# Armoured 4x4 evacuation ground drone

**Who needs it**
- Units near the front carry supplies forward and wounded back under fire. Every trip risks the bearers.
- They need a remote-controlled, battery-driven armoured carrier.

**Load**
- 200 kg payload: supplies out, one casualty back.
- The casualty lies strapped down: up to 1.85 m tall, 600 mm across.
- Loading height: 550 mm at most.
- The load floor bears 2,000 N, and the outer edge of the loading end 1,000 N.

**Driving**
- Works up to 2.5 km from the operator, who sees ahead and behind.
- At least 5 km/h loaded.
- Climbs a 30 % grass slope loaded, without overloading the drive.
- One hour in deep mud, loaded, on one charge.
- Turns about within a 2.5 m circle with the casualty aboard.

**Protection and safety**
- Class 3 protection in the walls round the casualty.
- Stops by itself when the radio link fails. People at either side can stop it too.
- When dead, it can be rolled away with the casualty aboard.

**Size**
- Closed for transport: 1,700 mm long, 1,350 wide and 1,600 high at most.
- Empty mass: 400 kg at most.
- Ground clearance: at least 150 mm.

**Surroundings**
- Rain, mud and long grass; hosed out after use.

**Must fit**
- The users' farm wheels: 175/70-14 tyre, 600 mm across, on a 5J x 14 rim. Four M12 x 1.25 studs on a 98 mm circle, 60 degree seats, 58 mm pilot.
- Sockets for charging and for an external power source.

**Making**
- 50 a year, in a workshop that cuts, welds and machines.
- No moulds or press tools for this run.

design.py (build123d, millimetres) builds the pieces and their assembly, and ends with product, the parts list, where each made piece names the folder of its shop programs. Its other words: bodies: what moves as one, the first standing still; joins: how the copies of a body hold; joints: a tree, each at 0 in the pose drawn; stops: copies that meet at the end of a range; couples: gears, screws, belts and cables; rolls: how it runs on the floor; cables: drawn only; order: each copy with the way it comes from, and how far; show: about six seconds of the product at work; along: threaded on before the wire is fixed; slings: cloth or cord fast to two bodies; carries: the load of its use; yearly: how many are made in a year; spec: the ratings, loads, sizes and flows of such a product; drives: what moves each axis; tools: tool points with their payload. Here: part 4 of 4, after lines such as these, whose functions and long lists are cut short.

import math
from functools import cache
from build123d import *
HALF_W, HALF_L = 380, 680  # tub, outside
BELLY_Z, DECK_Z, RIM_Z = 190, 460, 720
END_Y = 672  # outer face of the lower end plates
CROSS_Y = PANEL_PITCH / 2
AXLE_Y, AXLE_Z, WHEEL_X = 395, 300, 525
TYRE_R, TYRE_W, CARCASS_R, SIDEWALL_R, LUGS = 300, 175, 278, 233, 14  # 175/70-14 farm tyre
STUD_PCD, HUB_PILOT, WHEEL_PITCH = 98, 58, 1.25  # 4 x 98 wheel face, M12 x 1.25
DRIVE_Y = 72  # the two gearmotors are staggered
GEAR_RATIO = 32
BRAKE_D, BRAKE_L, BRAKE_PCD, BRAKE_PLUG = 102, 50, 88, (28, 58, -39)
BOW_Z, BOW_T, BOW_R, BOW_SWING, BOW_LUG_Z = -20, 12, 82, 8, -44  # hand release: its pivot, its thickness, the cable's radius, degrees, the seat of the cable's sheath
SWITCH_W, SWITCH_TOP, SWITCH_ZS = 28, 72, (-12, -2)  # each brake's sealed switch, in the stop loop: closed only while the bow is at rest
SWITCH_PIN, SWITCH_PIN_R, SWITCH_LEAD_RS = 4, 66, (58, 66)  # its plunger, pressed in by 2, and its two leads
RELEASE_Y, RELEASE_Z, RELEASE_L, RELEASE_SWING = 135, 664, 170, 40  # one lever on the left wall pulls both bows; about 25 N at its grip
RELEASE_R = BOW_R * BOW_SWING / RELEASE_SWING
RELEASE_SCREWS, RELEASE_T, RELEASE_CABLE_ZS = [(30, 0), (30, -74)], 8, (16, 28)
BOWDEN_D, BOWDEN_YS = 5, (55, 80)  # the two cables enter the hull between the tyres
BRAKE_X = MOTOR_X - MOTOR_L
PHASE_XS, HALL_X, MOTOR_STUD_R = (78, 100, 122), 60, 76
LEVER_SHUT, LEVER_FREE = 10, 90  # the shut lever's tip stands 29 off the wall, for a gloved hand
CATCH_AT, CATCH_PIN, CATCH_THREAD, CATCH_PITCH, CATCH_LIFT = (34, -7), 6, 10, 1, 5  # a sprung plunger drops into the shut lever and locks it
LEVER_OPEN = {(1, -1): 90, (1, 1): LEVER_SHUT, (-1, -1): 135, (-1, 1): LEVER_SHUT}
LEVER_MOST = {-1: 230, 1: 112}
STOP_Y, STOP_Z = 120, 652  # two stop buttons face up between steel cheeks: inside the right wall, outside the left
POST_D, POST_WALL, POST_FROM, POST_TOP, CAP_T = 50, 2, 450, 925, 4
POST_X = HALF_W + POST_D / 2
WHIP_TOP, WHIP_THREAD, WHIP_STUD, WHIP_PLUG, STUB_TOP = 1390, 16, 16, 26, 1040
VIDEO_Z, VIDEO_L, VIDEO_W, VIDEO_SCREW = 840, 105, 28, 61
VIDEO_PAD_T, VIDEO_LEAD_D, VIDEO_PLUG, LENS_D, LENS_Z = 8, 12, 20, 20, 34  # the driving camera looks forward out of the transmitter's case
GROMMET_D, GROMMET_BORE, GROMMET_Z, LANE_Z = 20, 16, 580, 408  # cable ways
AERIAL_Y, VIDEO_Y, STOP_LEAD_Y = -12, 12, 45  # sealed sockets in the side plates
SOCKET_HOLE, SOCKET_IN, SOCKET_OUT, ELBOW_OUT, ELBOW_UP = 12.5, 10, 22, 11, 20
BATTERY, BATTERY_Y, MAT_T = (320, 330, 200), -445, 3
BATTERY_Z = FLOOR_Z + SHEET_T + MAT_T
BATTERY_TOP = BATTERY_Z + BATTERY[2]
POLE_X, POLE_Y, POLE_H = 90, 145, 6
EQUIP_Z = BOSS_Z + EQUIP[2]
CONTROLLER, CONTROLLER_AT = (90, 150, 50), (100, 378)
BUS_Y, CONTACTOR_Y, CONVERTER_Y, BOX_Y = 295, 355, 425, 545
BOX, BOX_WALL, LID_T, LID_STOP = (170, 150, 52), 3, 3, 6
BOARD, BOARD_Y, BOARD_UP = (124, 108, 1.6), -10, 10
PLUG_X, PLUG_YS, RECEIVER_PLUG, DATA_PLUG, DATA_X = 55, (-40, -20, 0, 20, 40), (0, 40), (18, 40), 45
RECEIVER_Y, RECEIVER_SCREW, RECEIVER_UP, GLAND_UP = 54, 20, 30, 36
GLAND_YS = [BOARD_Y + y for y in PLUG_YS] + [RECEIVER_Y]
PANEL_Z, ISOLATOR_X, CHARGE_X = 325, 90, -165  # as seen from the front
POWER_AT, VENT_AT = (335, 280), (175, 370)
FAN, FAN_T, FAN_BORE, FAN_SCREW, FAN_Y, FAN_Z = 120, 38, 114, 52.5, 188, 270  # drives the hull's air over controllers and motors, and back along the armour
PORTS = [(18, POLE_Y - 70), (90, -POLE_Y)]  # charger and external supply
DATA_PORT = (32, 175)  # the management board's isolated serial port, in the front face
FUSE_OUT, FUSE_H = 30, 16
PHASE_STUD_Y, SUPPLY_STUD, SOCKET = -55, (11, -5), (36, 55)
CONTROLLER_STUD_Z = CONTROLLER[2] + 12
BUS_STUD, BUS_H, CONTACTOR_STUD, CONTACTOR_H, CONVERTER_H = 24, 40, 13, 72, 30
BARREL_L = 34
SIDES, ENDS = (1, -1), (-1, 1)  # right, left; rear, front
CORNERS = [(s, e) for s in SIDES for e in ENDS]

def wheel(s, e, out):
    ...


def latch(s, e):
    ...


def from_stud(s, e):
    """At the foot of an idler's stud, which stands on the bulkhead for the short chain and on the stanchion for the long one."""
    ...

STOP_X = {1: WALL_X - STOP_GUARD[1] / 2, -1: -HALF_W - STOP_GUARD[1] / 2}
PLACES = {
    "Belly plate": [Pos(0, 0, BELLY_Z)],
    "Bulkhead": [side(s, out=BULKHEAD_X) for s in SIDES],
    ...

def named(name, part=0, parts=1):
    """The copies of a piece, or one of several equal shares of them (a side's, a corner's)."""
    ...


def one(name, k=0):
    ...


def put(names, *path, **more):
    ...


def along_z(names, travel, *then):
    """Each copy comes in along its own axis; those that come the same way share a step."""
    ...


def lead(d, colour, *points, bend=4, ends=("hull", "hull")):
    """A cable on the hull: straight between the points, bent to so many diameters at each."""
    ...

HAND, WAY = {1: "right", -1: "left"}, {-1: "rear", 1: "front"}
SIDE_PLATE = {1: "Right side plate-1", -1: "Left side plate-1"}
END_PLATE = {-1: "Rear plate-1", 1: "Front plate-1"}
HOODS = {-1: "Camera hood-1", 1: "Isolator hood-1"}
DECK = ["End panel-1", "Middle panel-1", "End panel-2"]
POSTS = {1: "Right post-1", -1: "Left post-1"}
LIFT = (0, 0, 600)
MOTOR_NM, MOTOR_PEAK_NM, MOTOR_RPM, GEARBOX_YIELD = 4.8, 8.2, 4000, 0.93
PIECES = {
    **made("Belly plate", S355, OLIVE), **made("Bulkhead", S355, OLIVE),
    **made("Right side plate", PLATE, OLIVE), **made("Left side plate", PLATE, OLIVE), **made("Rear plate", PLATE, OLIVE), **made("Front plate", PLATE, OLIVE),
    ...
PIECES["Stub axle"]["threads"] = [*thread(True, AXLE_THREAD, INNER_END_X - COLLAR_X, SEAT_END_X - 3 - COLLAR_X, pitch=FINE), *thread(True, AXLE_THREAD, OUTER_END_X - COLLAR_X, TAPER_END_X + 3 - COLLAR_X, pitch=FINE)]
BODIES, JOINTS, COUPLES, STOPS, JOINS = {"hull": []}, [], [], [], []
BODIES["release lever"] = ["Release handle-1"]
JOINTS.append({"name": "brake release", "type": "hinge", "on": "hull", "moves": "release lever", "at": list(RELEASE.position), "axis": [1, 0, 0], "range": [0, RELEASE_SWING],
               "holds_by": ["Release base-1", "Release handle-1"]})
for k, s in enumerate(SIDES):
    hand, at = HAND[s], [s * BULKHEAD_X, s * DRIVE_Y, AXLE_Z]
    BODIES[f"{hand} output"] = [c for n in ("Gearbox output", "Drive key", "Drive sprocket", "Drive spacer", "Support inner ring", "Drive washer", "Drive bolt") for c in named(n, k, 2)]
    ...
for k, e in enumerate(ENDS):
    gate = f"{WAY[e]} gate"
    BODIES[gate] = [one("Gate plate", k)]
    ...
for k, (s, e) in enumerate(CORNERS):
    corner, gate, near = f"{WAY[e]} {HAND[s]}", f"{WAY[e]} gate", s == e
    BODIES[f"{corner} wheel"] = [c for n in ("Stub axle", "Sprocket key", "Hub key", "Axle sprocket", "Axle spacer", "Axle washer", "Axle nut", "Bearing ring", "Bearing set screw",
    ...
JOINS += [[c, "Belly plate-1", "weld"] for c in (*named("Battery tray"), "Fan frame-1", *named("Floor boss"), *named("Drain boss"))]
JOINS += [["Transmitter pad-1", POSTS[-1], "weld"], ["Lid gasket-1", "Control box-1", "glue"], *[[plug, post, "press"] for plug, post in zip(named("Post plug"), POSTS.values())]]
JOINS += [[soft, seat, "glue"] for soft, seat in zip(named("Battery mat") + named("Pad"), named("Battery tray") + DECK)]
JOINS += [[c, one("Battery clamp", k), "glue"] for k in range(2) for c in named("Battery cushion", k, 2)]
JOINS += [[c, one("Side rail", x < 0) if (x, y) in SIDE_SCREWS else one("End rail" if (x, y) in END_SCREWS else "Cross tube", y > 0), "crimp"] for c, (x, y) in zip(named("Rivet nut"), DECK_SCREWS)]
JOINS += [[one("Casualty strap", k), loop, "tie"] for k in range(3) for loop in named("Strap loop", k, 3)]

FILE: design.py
# ---------------------------------------------------------------- order of assembly
# Screws in tapped holes and dome nuts are set with thread locker
ORDER = [{"put": ["Belly plate-1"]}, put(named("Drain boss"), (0, 0, -40)), put([*named("Battery tray"), "Fan frame-1", *named("Floor boss"), *named("Tensioner stanchion")], LIFT), put(named("Bulkhead"), LIFT),
         put(named("Cross tube"), LIFT), put(list(END_PLATE.values()), LIFT), *along_z(SIDE_PLATE.values(), 100), put(named("End rail"), LIFT), put(named("Side rail"), LIFT)]
for k, e in enumerate(ENDS):
    ORDER.append(put([HOODS[e], *named("Hinge lug", k, 4), *named("Hinge lug", k + 2, 4)], (0, e * 100, 0)))
for k, s in enumerate(SIDES):
    ORDER += [put(named("Post lug", k, 2), (s * 100, 0, 0)), put(one("Stop guard", k), (-100, 0, 0))]
# The hull is drilled and painted. Nuts, dowels and gaskets are fixed to it first, so that plates and covers go on from outside alone.
ORDER += [*along_z(named("Hull nut") + named("Dowel"), 40), *along_z(named("Drain plug"), 40),
          *[put([*named("Plate gasket", k, 2), one("Cover gasket", k)], (s * 40, 0, 0)) for k, s in enumerate(SIDES)]]

for k, s in enumerate(SIDES):  # gearmotors and their sprockets
    out, inward = (s * 250, 0, 0), (-s * 150, 0, 0)
    ORDER += [{"group": f"{HAND[s]} gearmotor", "steps": [
        {"put": [one(n, k) for n in ("Gearbox case", "Gearbox output", "Gearbox input")]}, put(one("Drive key", k), LIFT),
        put([one("Motor stator", k), one("Motor rotor", k)], inward), put(named("Motor screw", k, 2), inward),
        put([one(n, k) for n in ("Brake body", "Brake disc", "Brake bow")], inward), put(named("Brake screw", k, 2), inward)]},
        put(f"@{HAND[s]} gearmotor", (-s * 95, 0, 0), LIFT), put(named("Gearbox screw", k, 2), out),
        *[put(c, out) for c in (*named("Drive sprocket", k, 2), one("Drive spacer", k))], put([one("Support inner ring", k), one("Support outer ring", k)], out),
        put(one("Drive washer", k), out), put(one("Drive bolt", k), out),
        {"group": f"{HAND[s]} cover", "steps": [{"put": [one("Drive cover", k)]}, put(one("Support housing", k), inward),
                                                put(named("Housing screw seal", k, 2), out), put(named("Housing screw", k, 2), out)]},
        put(f"@{HAND[s]} cover", out), put(named("Cover bolt", k, 2), out)]

for k, (s, e) in enumerate(CORNERS):  # axles, each built on its plate
    out, inward, corner = (s * 300, 0, 0), (-s * 300, 0, 0), f"{WAY[e]} {HAND[s]}"
    inner, outer = ([one("Bearing housing", j), one("Bearing ring", j)] for j in (2 * k, 2 * k + 1))
    radial = tuple(round(v, 1) for v in wheel(s, e, 0).x_axis.direction * 60)
    ORDER += [put(inner, (-s * 12, 0, 0), LIFT), put(named("Bearing bolt", k, 4), out), put(named("Bearing nut", 2 * k, 8), (-s * 40, 0, 0), LIFT),
              {"group": f"{corner} seal", "steps": [{"put": [one("Seal carrier", k)]}, put(one("Axle seal", k), inward), put(one("Carrier ring", k), inward)]},
              {"group": f"{corner} axle", "steps": [
                  {"put": [one("Axle plate", k)]}, put(outer, inward), put(one("Stub axle", k), inward), put(f"@{corner} seal", out),
                  put(named("Bearing bolt seal", k, 4), out), put(named("Carrier bolt", k, 4), out), put(named("Bearing nut", 2 * k + 1, 8), inward), put(one("Bearing set screw", 2 * k + 1), LIFT),
                  put(one("Sprocket key", k), radial), put(one("Axle sprocket", k), inward), put(one("Axle spacer", k), inward)]},
              put(f"@{corner} axle", out), put(named("Plate bolt", k, 4), out),
              put(one("Axle washer", 2 * k), (-s * 50, 0, 0), LIFT), put(one("Axle nut", 2 * k), (-s * 50, 0, 0), LIFT), put(one("Bearing set screw", 2 * k), LIFT)]

for k, (s, e) in enumerate(CORNERS):  # idlers
    onto, clear = tuple(round(v) for v in from_stud(s, e).z_axis.direction * 100), ((0, 0, 170), (-s * 150, 0, 0), LIFT)
    ORDER += [{"group": f"tensioner {k + 1}", "steps": [{"put": [one("Tensioner stud", k)]}, put([one("Idler ring", k), one("Idler sprocket", k)], onto), put(one("Tensioner collar", k), onto)]},
              put(f"@tensioner {k + 1}", (0, -e * 60, 0), *clear), put(one("Tensioner nut", k), (s * 20, 0, 0), (0, -e * 45, 0), (-s * 40, 0, 0), (0, -e * 20, 0), *clear),
              *[put(one(n, k), (-s * 105, 0, 0), (0, -e * 40, 0), LIFT) for n in ("Tensioner washer", "Tensioner bolt")]]
# Each chain is laid round its sprockets and closed with a joining link
ORDER += [{"put": [c], "in_place": "wound"} for c in named("Short chain") + named("Long chain")]

ORDER += [*along_z(named("Tow eye") + named("Vent"), 60), *along_z(["Vent nut-1"], 50, LIFT),
          *[put(one(n, k), (0, -e * 60, 0), (-s * 40, 0, 0), LIFT) for k, (s, e) in enumerate(CORNERS) for n in ("Tow seal", "Tow nut")], *along_z(named("Grommet"), 12),
          *along_z(named("Hull socket") + named("Hull aerial socket") + named("Gland"), 40), *along_z(named("Gland nut"), 50, LIFT),
          put("Fan-1", (0, 60, 0), LIFT), put(named("Fan screw"), (0, 70, 0), LIFT),
          {"group": "control box", "steps": [{"put": ["Control box-1"]}, *along_z(named("Box socket") + named("Box aerial socket"), 40), *along_z(named("Socket nut"), 10, LIFT),
                                             put(["Control board-1", "Receiver-1"], LIFT), put(named("Box screw")[:6], LIFT),
                                             put("Lid gasket-1", LIFT), put("Control lid-1", LIFT), put(named("Box screw")[6:], LIFT)]},
          {"group": "electrics", "steps": [{"put": ["Equipment plate-1"]}, put([*named("Motor controller"), "Bus bar-1", "Contactor-1", "Converter-1"], LIFT),
                                           put("@control box", LIFT), put(named("Unit screw"), LIFT), put(["Drive fuse-1", "Tap fuse-1"], LIFT), put(named("Pole bolt")[2:], LIFT)]},
          put("@electrics", LIFT), put(named("Equipment screw"), LIFT), put(named("Cable comb"), LIFT), *along_z(named("Comb screw"), 50, LIFT), *along_z(named("Comb nut"), 20, LIFT),
          *along_z(named("Camera") + named("Power socket") + ["Isolator-1"], 100), *along_z(["Small panel nut-1"] + named("Large panel nut")[1:], 50, LIFT),
          put("Large panel nut-1", (0, 70, 0), (-35, 0, 0), LIFT),
          put(named("Battery mat"), LIFT), put("Battery-1", LIFT),
          put(named("Battery cushion"), LIFT), put(named("Battery clamp"), LIFT), put(named("Clamp screw"), LIFT), put("Main fuse-1", LIFT), put(named("Pole bolt")[:2], LIFT)]

for k, s in enumerate(SIDES):  # posts
    ORDER += [{"group": f"{HAND[s]} post", "steps": [{"put": [POSTS[s]]}, *[put("Transmitter pad-1", (0, 60, 0))] * (s < 0), put(named("Post spacer", k, 2), (0, -60, 0))]},
              put(f"@{HAND[s]} post", LIFT), {"group": f"{HAND[s]} whip", "steps": [{"put": [one("Post cap", k)]}, put(one("Whip", k), LIFT)]}, put(f"@{HAND[s]} whip", LIFT),
              put(one("Post plug", k), (0, 0, -15), (s * 300, 0, 0))]
ORDER += [*along_z(named("Post bolt"), 90), *along_z(named("Post nut"), 30), *along_z(named("Cap screw"), 40), put("Video transmitter-1", (0, 100, 0)), *along_z(named("Transmitter screw"), 60),
          put(named("Stop button"), LIFT), put(named("Small panel nut")[1:], (0, 0, -50), (-100, 0, 0)),
          *along_z(["Release base-1", "Release handle-1"], 60), *along_z(named("Release screw"), 60)]

for k, (s, e) in enumerate(CORNERS):  # hubs and wheels
    out = (s * 250, 0, 0)
    ORDER += [put(one("Hub key", k), tuple(round(v, 1) for v in wheel(s, e, 0).x_axis.direction * 6), out),
              {"group": f"hub {k + 1}", "steps": [{"put": [one("Hub", k)]}, put(named("Wheel stud", k, 4), (-s * 100, 0, 0))]}, put(f"@hub {k + 1}", out),
              put(one("Axle washer", 2 * k + 1), out), put(one("Axle nut", 2 * k + 1), out), put([one("Rim", k), one("Tyre", k)], out), put(named("Wheel nut", k, 4), out)]

SLID = ((0, 0, 40), (0, -1400, 0))  # under the stop guard, and out at the rear
ORDER += [put(named(n), *SLID) if n in ("Deck gasket", "Middle panel") else put(named(n), LIFT) for n in ("Rivet nut", "Deck gasket", "Middle panel", "End panel", "Deck screw", "Strap loop", "Loop screw")]
ORDER += [put(named("Pad"), *SLID), {"put": named("Casualty strap"), "in_place": "threaded"}]
ORDER += [*along_z(named("Lashing washer"), 40), *along_z(named("Lashing bolt"), 40), *along_z(named("Lashing eye"), 60)]

for k, e in enumerate(ENDS):  # gates
    outside, face = ([round(v) for v in PLACES["Gate plate"][k].z_axis.direction * way] for way in (100, -100))
    pairs = lambda name: [one(name, k), one(name, k + 2)]
    ORDER += [{"group": f"{WAY[e]} gate", "steps": [{"put": [one("Gate plate", k)]}, put(pairs("Gate rib") + pairs("Keeper"), outside), put(pairs("Stay lug"), face),
                                                    *along_z([one("Stay pin", 2 * j + 1) for j in (k, k + 2)], 40), *along_z([one("Stay nut", 2 * j + 1) for j in (k, k + 2)], 40)]},
              put(f"@{WAY[e]} gate", (0, e * 150, 0) if e < 0 else (0, 0, 400)), *along_z(pairs("Hinge pin"), -50), put(pairs("Hinge clip"), (0, 0, -40))]
# The stays' eyes are closed round their spools with the clips, which set the gate level
ORDER += [*along_z(named("Stay pin")[::2], 40), *along_z(named("Stay nut")[::2], 40), {"put": named("Rear stay") + named("Front stay"), "in_place": "tied"}]

for k, (s, e) in enumerate(CORNERS):  # latches
    out, turn = (s * 100, 0, 0), {"at": list(latch(s, e).position), "axis": [0, 0, s * e], "angle": LEVER_MOST[1] - 5 - LEVER_SHUT}
    ORDER += [put(one("Latch base", k), (0, -e * 30, 0), out), put(named("Latch screw", k, 4), (-s * 100, 0, 0)), put(named("Base nut", k, 4), out),
              {"group": f"lever {k + 1}", "steps": [{"put": [one("Latch lever", k)]}, put(one("Latch spacer", k), (0, 0, 60)), put(one("Latch spring", k), (0, 0, -30))]},
              put(f"@lever {k + 1}", out, **({"turn": turn} if LEVER_OPEN[s, e] == LEVER_SHUT else {})),
              put(one("Latch bolt", k), (0, 0, 100)), put(one("Latch nut", k), (0, 0, -25), out), put([one("Catch body", k), one("Catch pin", k)], (0, 0, 100))]

# ---------------------------------------------------------------- cables
# 51.2 V, 140 A peak: battery, 150 A fuse, isolator, contactor (25 mm2), then an 80 A fuse and 10 mm2 to each controller (70 A peak); back by the bus bar.
# 51.2 V, 3 A: a 7.5 A fuse on the contactor's live stud feeds the converter and both controllers' key inputs (1.5 mm2), which precharge the capacitors before the contactor closes.
# 51.2 V inputs, 25 A: the rear socket (external supply) and the front socket (charger) go to the battery's two protected ports.
# 12 V, 5 A: the 150 W converter to the control board (J1) and its 7.5 A fuse. The video transmitter with its camera (J8), the fan (J9) and the rear camera (J10) have a fast 1 A fuse each.
# Safe 12 V, 4 A: through both stop buttons and both brakes' release switches in series (J2) and a relay, which is held only while the radio link lives, to the contactor coil (J3) and both brakes (J4, J5), each on a low-side switch.
# 5 V, 0.1 A: the board's controller module, for the receiver (J11) and the battery's isolated data port (J12). Charge, voltage, current and temperature go back to the operator by telemetry.
# On the board each kind of lead has a plug of its own series or pin count; left and right of the brakes and of the controllers each have a different pin blocked.
# Every lead that leaves the control box or the hull is parted there by a sealed plug, keyed for its kind. For the left brake and controller the box's connectors have pins, for the right ones holes. The plugs pass through the posts, whose caps lift off with the whips.
# Leads of 8 mm and of 5 mm or less have two or more cores, but for the 51.2 V wires of 3 mm
# Each motor has three phase leads and one lead for its Hall sensors and thermistors to its controller, which takes throttle and direction from the board (J6, J7).
POLE_AT, POLE_Z, BEHIND_PANEL = BATTERY_Y + POLE_Y, BATTERY_TOP + POLE_H + 8, END_Y - BARREL_L
CONTACTOR_Z, BUS_Z, STUD_Z = EQUIP_Z + CONTACTOR_H, EQUIP_Z + BUS_H, EQUIP_Z + CONTROLLER_STUD_Z
BOARD_Z, GLAND_Z = EQUIP_Z + BOARD_UP + BOARD[2], EQUIP_Z + GLAND_UP
SUPPLY_Y, SOCKET_Y = CONTROLLER_AT[1] + SUPPLY_STUD[1], CONTROLLER_AT[1] + SOCKET[1]
ISOLATOR_Y, TAP_Y, BOX_REAR = BEHIND_PANEL - 14, CONTACTOR_Y + FUSE_OUT + 10, BOX_Y - BOX[1] / 2
INSIDE_X, ELBOW_X, ELBOW_Z = HALF_W - SOCKET_IN, HALF_W + ELBOW_OUT, LANE_Z + ELBOW_UP
BOW_CABLE_Z, DATA_Z = AXLE_Z + BOW_R, BATTERY_Z + DATA_PORT[1]


def plug(s, k, out, height):
    """From socket k in that wall of the control box outward, and up to a height."""
    y = BOX_Y + GLAND_YS[k]
    return [(s * (BOX[0] / 2 + SOCKET_OUT), y, GLAND_Z), (s * out, y, GLAND_Z), (s * out, y, height)]


def switch(s, k):
    """Lead k of a brake's release switch, on the face toward the hull's middle."""
    return s * (BRAKE_X + sum(SWITCH_ZS) / 2), s * (DRIVE_Y - SWITCH_W / 2), AXLE_Z + SWITCH_LEAD_RS[k]


def switch_lead(s, y):
    """From a stop socket in that wall, under the lanes and between the motors, to the switch of the other side's brake."""
    x, _, z = switch(-s, 1)
    return lead(5, "yellow", (s * INSIDE_X, y, LANE_Z), (s * 235, y, LANE_Z), (s * 150, s * 10, 385), (x, s * 10, z), switch(-s, 1))


def bowden(k, *inside):
    """From the release lever down the left wall, through its gland and on to a brake's bow."""
    s, x, y = SIDES[k], -HALF_W - RELEASE_CABLE_ZS[k], RELEASE_Y + RELEASE_R
    return lead(BOWDEN_D, "black", (x, y, RELEASE_Z - 10), (x, y, 565), (-432, BOWDEN_YS[k], 470), (-432, BOWDEN_YS[k], LANE_Z), (-230, BOWDEN_YS[k], LANE_Z), *inside,
                (s * (BRAKE_X + BOW_Z - 6), s * DRIVE_Y, BOW_CABLE_Z), bend=6, ends=("release lever", f"{HAND[s]} bow"))


CABLES = [
    lead(10, "red", (-30, POLE_AT + 11, LANE_Z + 4), (-30, -CROSS_Y - 15, LANE_Z), (-30, 400, LANE_Z), (-ISOLATOR_X - 11, 480, LANE_Z), (-ISOLATOR_X - 11, 560, PANEL_Z), (-ISOLATOR_X - 11, ISOLATOR_Y, PANEL_Z)),
    lead(10, "red", (11 - ISOLATOR_X, ISOLATOR_Y, PANEL_Z), (11 - ISOLATOR_X, 520, PANEL_Z), (-CONTACTOR_STUD, 440, 345), (-CONTACTOR_STUD, CONTACTOR_Y, 345), (-CONTACTOR_STUD, CONTACTOR_Y, CONTACTOR_Z + 8)),
    lead(10, "black", (POLE_X - 7, POLE_AT, POLE_Z - 4), (0, POLE_AT, LANE_Z), (0, BUS_Y, LANE_Z), (0, BUS_Y, BUS_Z)),
    lead(8, "orange", (PORTS[0][0], BATTERY_Y + PORTS[0][1], BATTERY_TOP + 8), (PORTS[0][0], BATTERY_Y + PORTS[0][1], 444), (18, -300, 444), (18, -262, LANE_Z),
         (18, 300, LANE_Z), (18, 370, 432), (-CHARGE_X, 490, 432), (-CHARGE_X, 590, PANEL_Z), (-CHARGE_X, BEHIND_PANEL, PANEL_Z)),
    lead(8, "orange", (POWER_AT[0], -BEHIND_PANEL, POWER_AT[1]), (POWER_AT[0], -590, POWER_AT[1]), (222, -590, POWER_AT[1]), (222, -590, 444),
         (PORTS[1][0], BATTERY_Y + PORTS[1][1], 444), (PORTS[1][0], BATTERY_Y + PORTS[1][1], BATTERY_TOP + 8)),
    lead(3, "red", (-CONTACTOR_STUD, TAP_Y, CONTACTOR_Z + 3), (-CONTACTOR_STUD, TAP_Y + 12, CONTACTOR_Z + 3), (-CONTACTOR_STUD, TAP_Y + 12, EQUIP_Z + CONVERTER_H)),
    lead(3, "black", (-BUS_STUD, BUS_Y + 4, BUS_Z), (-BUS_STUD, BUS_Y + 4, 275), (-36, 335, 275), (-32, CONVERTER_Y - 22, 275), (-32, CONVERTER_Y - 22, EQUIP_Z + CONVERTER_H)),
    lead(5, "red", *plug(-1, 2, 146, 300), (-20, CONVERTER_Y + 22, 300), (-20, CONVERTER_Y + 22, EQUIP_Z + CONVERTER_H)),
    lead(4, "grey", *plug(1, 2, 146, 316), (0, 450, 316), (0, CONTACTOR_Y + 19, 316), (0, CONTACTOR_Y + 19, CONTACTOR_Z - 6)),
    lead(4, "grey", *plug(1, 4, 165, 300), (165, FAN_Y + FAN_T / 2, 300), (FAN / 2, FAN_Y + FAN_T / 2, 300)),
    lead(4, "black", *plug(-1, 4, 126, 428), (-14, 420, 428), (-14, 300, LANE_Z), (-14, -236, LANE_Z), (-14, -262, 385), (-225, -262, 385), (-225, -625, 385),
         (-225, -625, PANEL_Z), (-60, -625, PANEL_Z), (-BARREL_L / 3, -BEHIND_PANEL - 3, PANEL_Z)),
    # battery data
    lead(3, "grey", (DATA_PLUG[0], BOX_Y + BOARD_Y + DATA_PLUG[1], BOARD_Z), (DATA_PLUG[0], BOX_Y + BOARD_Y + DATA_PLUG[1], GLAND_Z + 8), (DATA_X, BOX_Y - 20, GLAND_Z + 8), (DATA_X, BOX_REAR + SOCKET_IN, GLAND_Z)),
    lead(4, "grey", (DATA_X, BOX_REAR - SOCKET_OUT, GLAND_Z), (DATA_X, CONVERTER_Y, GLAND_Z), (DATA_X, CONVERTER_Y, 300), (DATA_PORT[0], 320, LANE_Z), (DATA_PORT[0], -CROSS_Y, LANE_Z),
         (DATA_PORT[0], -250, DATA_Z), (DATA_PORT[0], BATTERY_Y + BATTERY[1] / 2 + 8, DATA_Z)),
    # video
    lead(4, "black", *plug(-1, 3, 152, LANE_Z), (-152, VIDEO_Y, LANE_Z), (-INSIDE_X, VIDEO_Y, LANE_Z)),
    lead(4, "black", (-ELBOW_X, VIDEO_Y, ELBOW_Z), (-ELBOW_X, VIDEO_Y, 700), (-POST_X, -8, 760), (-POST_X, -8, VIDEO_Z), (-POST_X, POST_D / 2 + VIDEO_PAD_T - VIDEO_PLUG, VIDEO_Z)),
    # stop loop
    lead(5, "yellow", *plug(1, 3, 152, LANE_Z), (152, STOP_LEAD_Y + 3, LANE_Z), (INSIDE_X, STOP_LEAD_Y + 3, LANE_Z)),
    switch_lead(1, STOP_LEAD_Y - 3),
    lead(5, "yellow", switch(-1, 0), Vector(switch(-1, 0)) + (0, 38, 0), Vector(switch(1, 0)) - (0, 38, 0), switch(1, 0)),
    switch_lead(-1, -STOP_LEAD_Y),
    lead(5, "black", (ELBOW_X, STOP_LEAD_Y, ELBOW_Z), (ELBOW_X, STOP_LEAD_Y, GROMMET_Z), (STOP_X[1], STOP_LEAD_Y, GROMMET_Z), (STOP_X[1], STOP_Y, GROMMET_Z + 10), (STOP_X[1], STOP_Y, STOP_Z - BARREL_L)),
    lead(5, "black", (-ELBOW_X, -STOP_LEAD_Y, ELBOW_Z), (-ELBOW_X, -STOP_LEAD_Y, 530), (STOP_X[-1], -STOP_Y, 580), (STOP_X[-1], -STOP_Y, STOP_Z - BARREL_L)),
    # brake release
    bowden(0, (-150, DRIVE_Y, BOW_CABLE_Z)),
    bowden(1, (-150, 150, BOW_CABLE_Z), (190, 150, BOW_CABLE_Z), (190, -DRIVE_Y, BOW_CABLE_Z)),
]
for s in SIDES:
    centre, coil = s * CONTROLLER_AT[0], (s * (BRAKE_X + BRAKE_PLUG[2]), s * (DRIVE_Y + BRAKE_PLUG[0]))
    fused = (CONTACTOR_STUD, CONTACTOR_Y + s * FUSE_OUT)
    CABLES += [lead(7, colour, (s * x, s * DRIVE_Y, AXLE_Z + MOTOR_STUD_R), (s * x, s * DRIVE_Y, LANE_Z), (s * x, CONTROLLER_AT[1] + PHASE_STUD_Y, LANE_Z), (s * x, CONTROLLER_AT[1] + PHASE_STUD_Y, STUD_Z))
               for x, colour in zip(PHASE_XS, ("yellow", "green", "blue"))]
    CABLES += [lead(4, "grey", (s * PLUG_X, BOX_Y + y, BOARD_Z), (s * PLUG_X, BOX_Y + y, GLAND_Z), (s * (BOX[0] / 2 - SOCKET_IN), BOX_Y + y, GLAND_Z)) for y in GLAND_YS[:-1]]
    CABLES += [
        lead(3, "grey", (s * 2.5, BOX_Y + BOARD_Y + RECEIVER_PLUG[1], BOARD_Z), (s * 2.5, BOX_Y + BOARD_Y + RECEIVER_PLUG[1], GLAND_Z), (s * 2.5, BOX_Y + RECEIVER_Y - 10, GLAND_Z)),
        lead(7, "red", (*fused, CONTACTOR_Z + FUSE_H), (*fused, 335), (centre + SUPPLY_STUD[0], SUPPLY_Y, 335), (centre + SUPPLY_STUD[0], SUPPLY_Y, STUD_Z)),
        lead(7, "black", (s * BUS_STUD, BUS_Y, BUS_Z), (s * BUS_STUD, BUS_Y, 350), (centre - SUPPLY_STUD[0], SUPPLY_Y, 350), (centre - SUPPLY_STUD[0], SUPPLY_Y, STUD_Z)),
        lead(3, "red", (s * 4 - CONTACTOR_STUD, TAP_Y, CONTACTOR_Z + 8), (s * 4 - CONTACTOR_STUD, TAP_Y + 15, CONTACTOR_Z + 8), (centre, SOCKET_Y, CONTACTOR_Z + 8), (centre, SOCKET_Y, STUD_Z)),
        lead(5, "black", (s * HALL_X, s * DRIVE_Y, AXLE_Z + MOTOR_STUD_R), (s * HALL_X, s * DRIVE_Y, LANE_Z), (s * HALL_X, 300, LANE_Z), (centre - s * SOCKET[0], SOCKET_Y, 370), (centre - s * SOCKET[0], SOCKET_Y, STUD_Z)),
        lead(5, "grey", *plug(s, 0, centre * s + SOCKET[0], 315), (centre + s * SOCKET[0], SOCKET_Y, 315), (centre + s * SOCKET[0], SOCKET_Y, STUD_Z)),
        lead(4, "blue", *plug(-s, 1, 126, 360), (-s * 46, 380, 390), (-s * 46, 290, LANE_Z), (-s * 46, coil[1] + 40, LANE_Z), (*coil, 400), (*coil, AXLE_Z + BRAKE_PLUG[1])),
        lead(3, "black", (s * 14, BOX_Y + RECEIVER_Y, GLAND_Z + 2), (s * (BOX[0] / 2 - SOCKET_IN), BOX_Y + RECEIVER_Y, GLAND_Z)),
        lead(5, "black", *plug(s, -1, 139, LANE_Z), (s * 139, AERIAL_Y, LANE_Z), (s * INSIDE_X, AERIAL_Y, LANE_Z)),
        lead(5, "black", (s * ELBOW_X, AERIAL_Y, ELBOW_Z), (s * ELBOW_X, AERIAL_Y, 850), (s * POST_X, 0, 885), (s * POST_X, 0, POST_TOP - WHIP_PLUG)),
    ]


def both(e, joint, value):
    return {f"{WAY[e]} {HAND[s]} {joint}": value for s in SIDES}


product = {
    "name": "Armoured 4x4 evacuation ground drone",
    "yearly": 50,
    "pieces": PIECES,
    "bodies": BODIES,
    "joins": JOINS,
    "joints": JOINTS,
    "stops": STOPS,
    "couples": COUPLES,
    "slings": [[stay_copy, "hull", f"{WAY[e]} gate"] for e in ENDS for stay_copy in named(f"{WAY[e].title()} stay")],
    # All four wheels are driven, and it steers by running the two sides at different speeds
    "rolls": {"along": [0, 1, 0], "wheels": [[f"{WAY[e]} {HAND[s]} wheel", one("Tyre", k)] for k, (s, e) in enumerate(CORNERS)], "driven_by": "rear right wheel"},
    "drives": [{"joint": f"{HAND[s]} drive", "by": [one("Motor stator", k), one("Motor rotor", k)], "rated": round(MOTOR_NM * GEAR_RATIO * GEARBOX_YIELD),
                "peak": round(MOTOR_PEAK_NM * GEAR_RATIO * GEARBOX_YIELD), "speed": MOTOR_RPM * 6 / GEAR_RATIO, "brake": True} for k, s in enumerate(SIDES)],
    "tools": [{"on": "Middle panel-1", "at": [0, 0, DECK_Z], "payload_kg": 200}],
    "carries": [{"on": DECK, "newtons": 2000}, {"on": ["Gate plate-1"], "newtons": 1000}],
    "cables": CABLES,
    "order": ORDER,
    "show": [
        {"move": {"rear left latch": LEVER_FREE - LEVER_OPEN[-1, -1]}, "seconds": 0.3},
        {"move": {"rear gate": 90, **both(-1, "catch", CATCH_LIFT)}, "seconds": 1.1},
        {"move": {f"rear {HAND[s]} latch": LEVER_SHUT - LEVER_OPEN[s, -1] for s in SIDES}, "seconds": 0.6},
        {"move": both(-1, "catch", 0), "seconds": 0.2},
        {"move": {"right drive": 600, "left drive": 600}, "seconds": 2.2},
        {"move": both(1, "catch", CATCH_LIFT), "seconds": 0.2},
        {"move": both(1, "latch", LEVER_FREE - LEVER_SHUT), "seconds": 0.5},
        {"move": {"front gate": 90, **both(1, "catch", 0)}, "seconds": 1.1},
        {"move": {"brake release": RELEASE_SWING}, "seconds": 0.4},
    ],
    "spec": {"grams": 338000, "size": [2 * WHEEL_X + TYRE_W, None, WHIP_TOP], "volts": 51.2, "watts": 2400, "run_hours": 1, "mates": [["Hub-1", f"PCD {STUD_PCD}"]]},
}
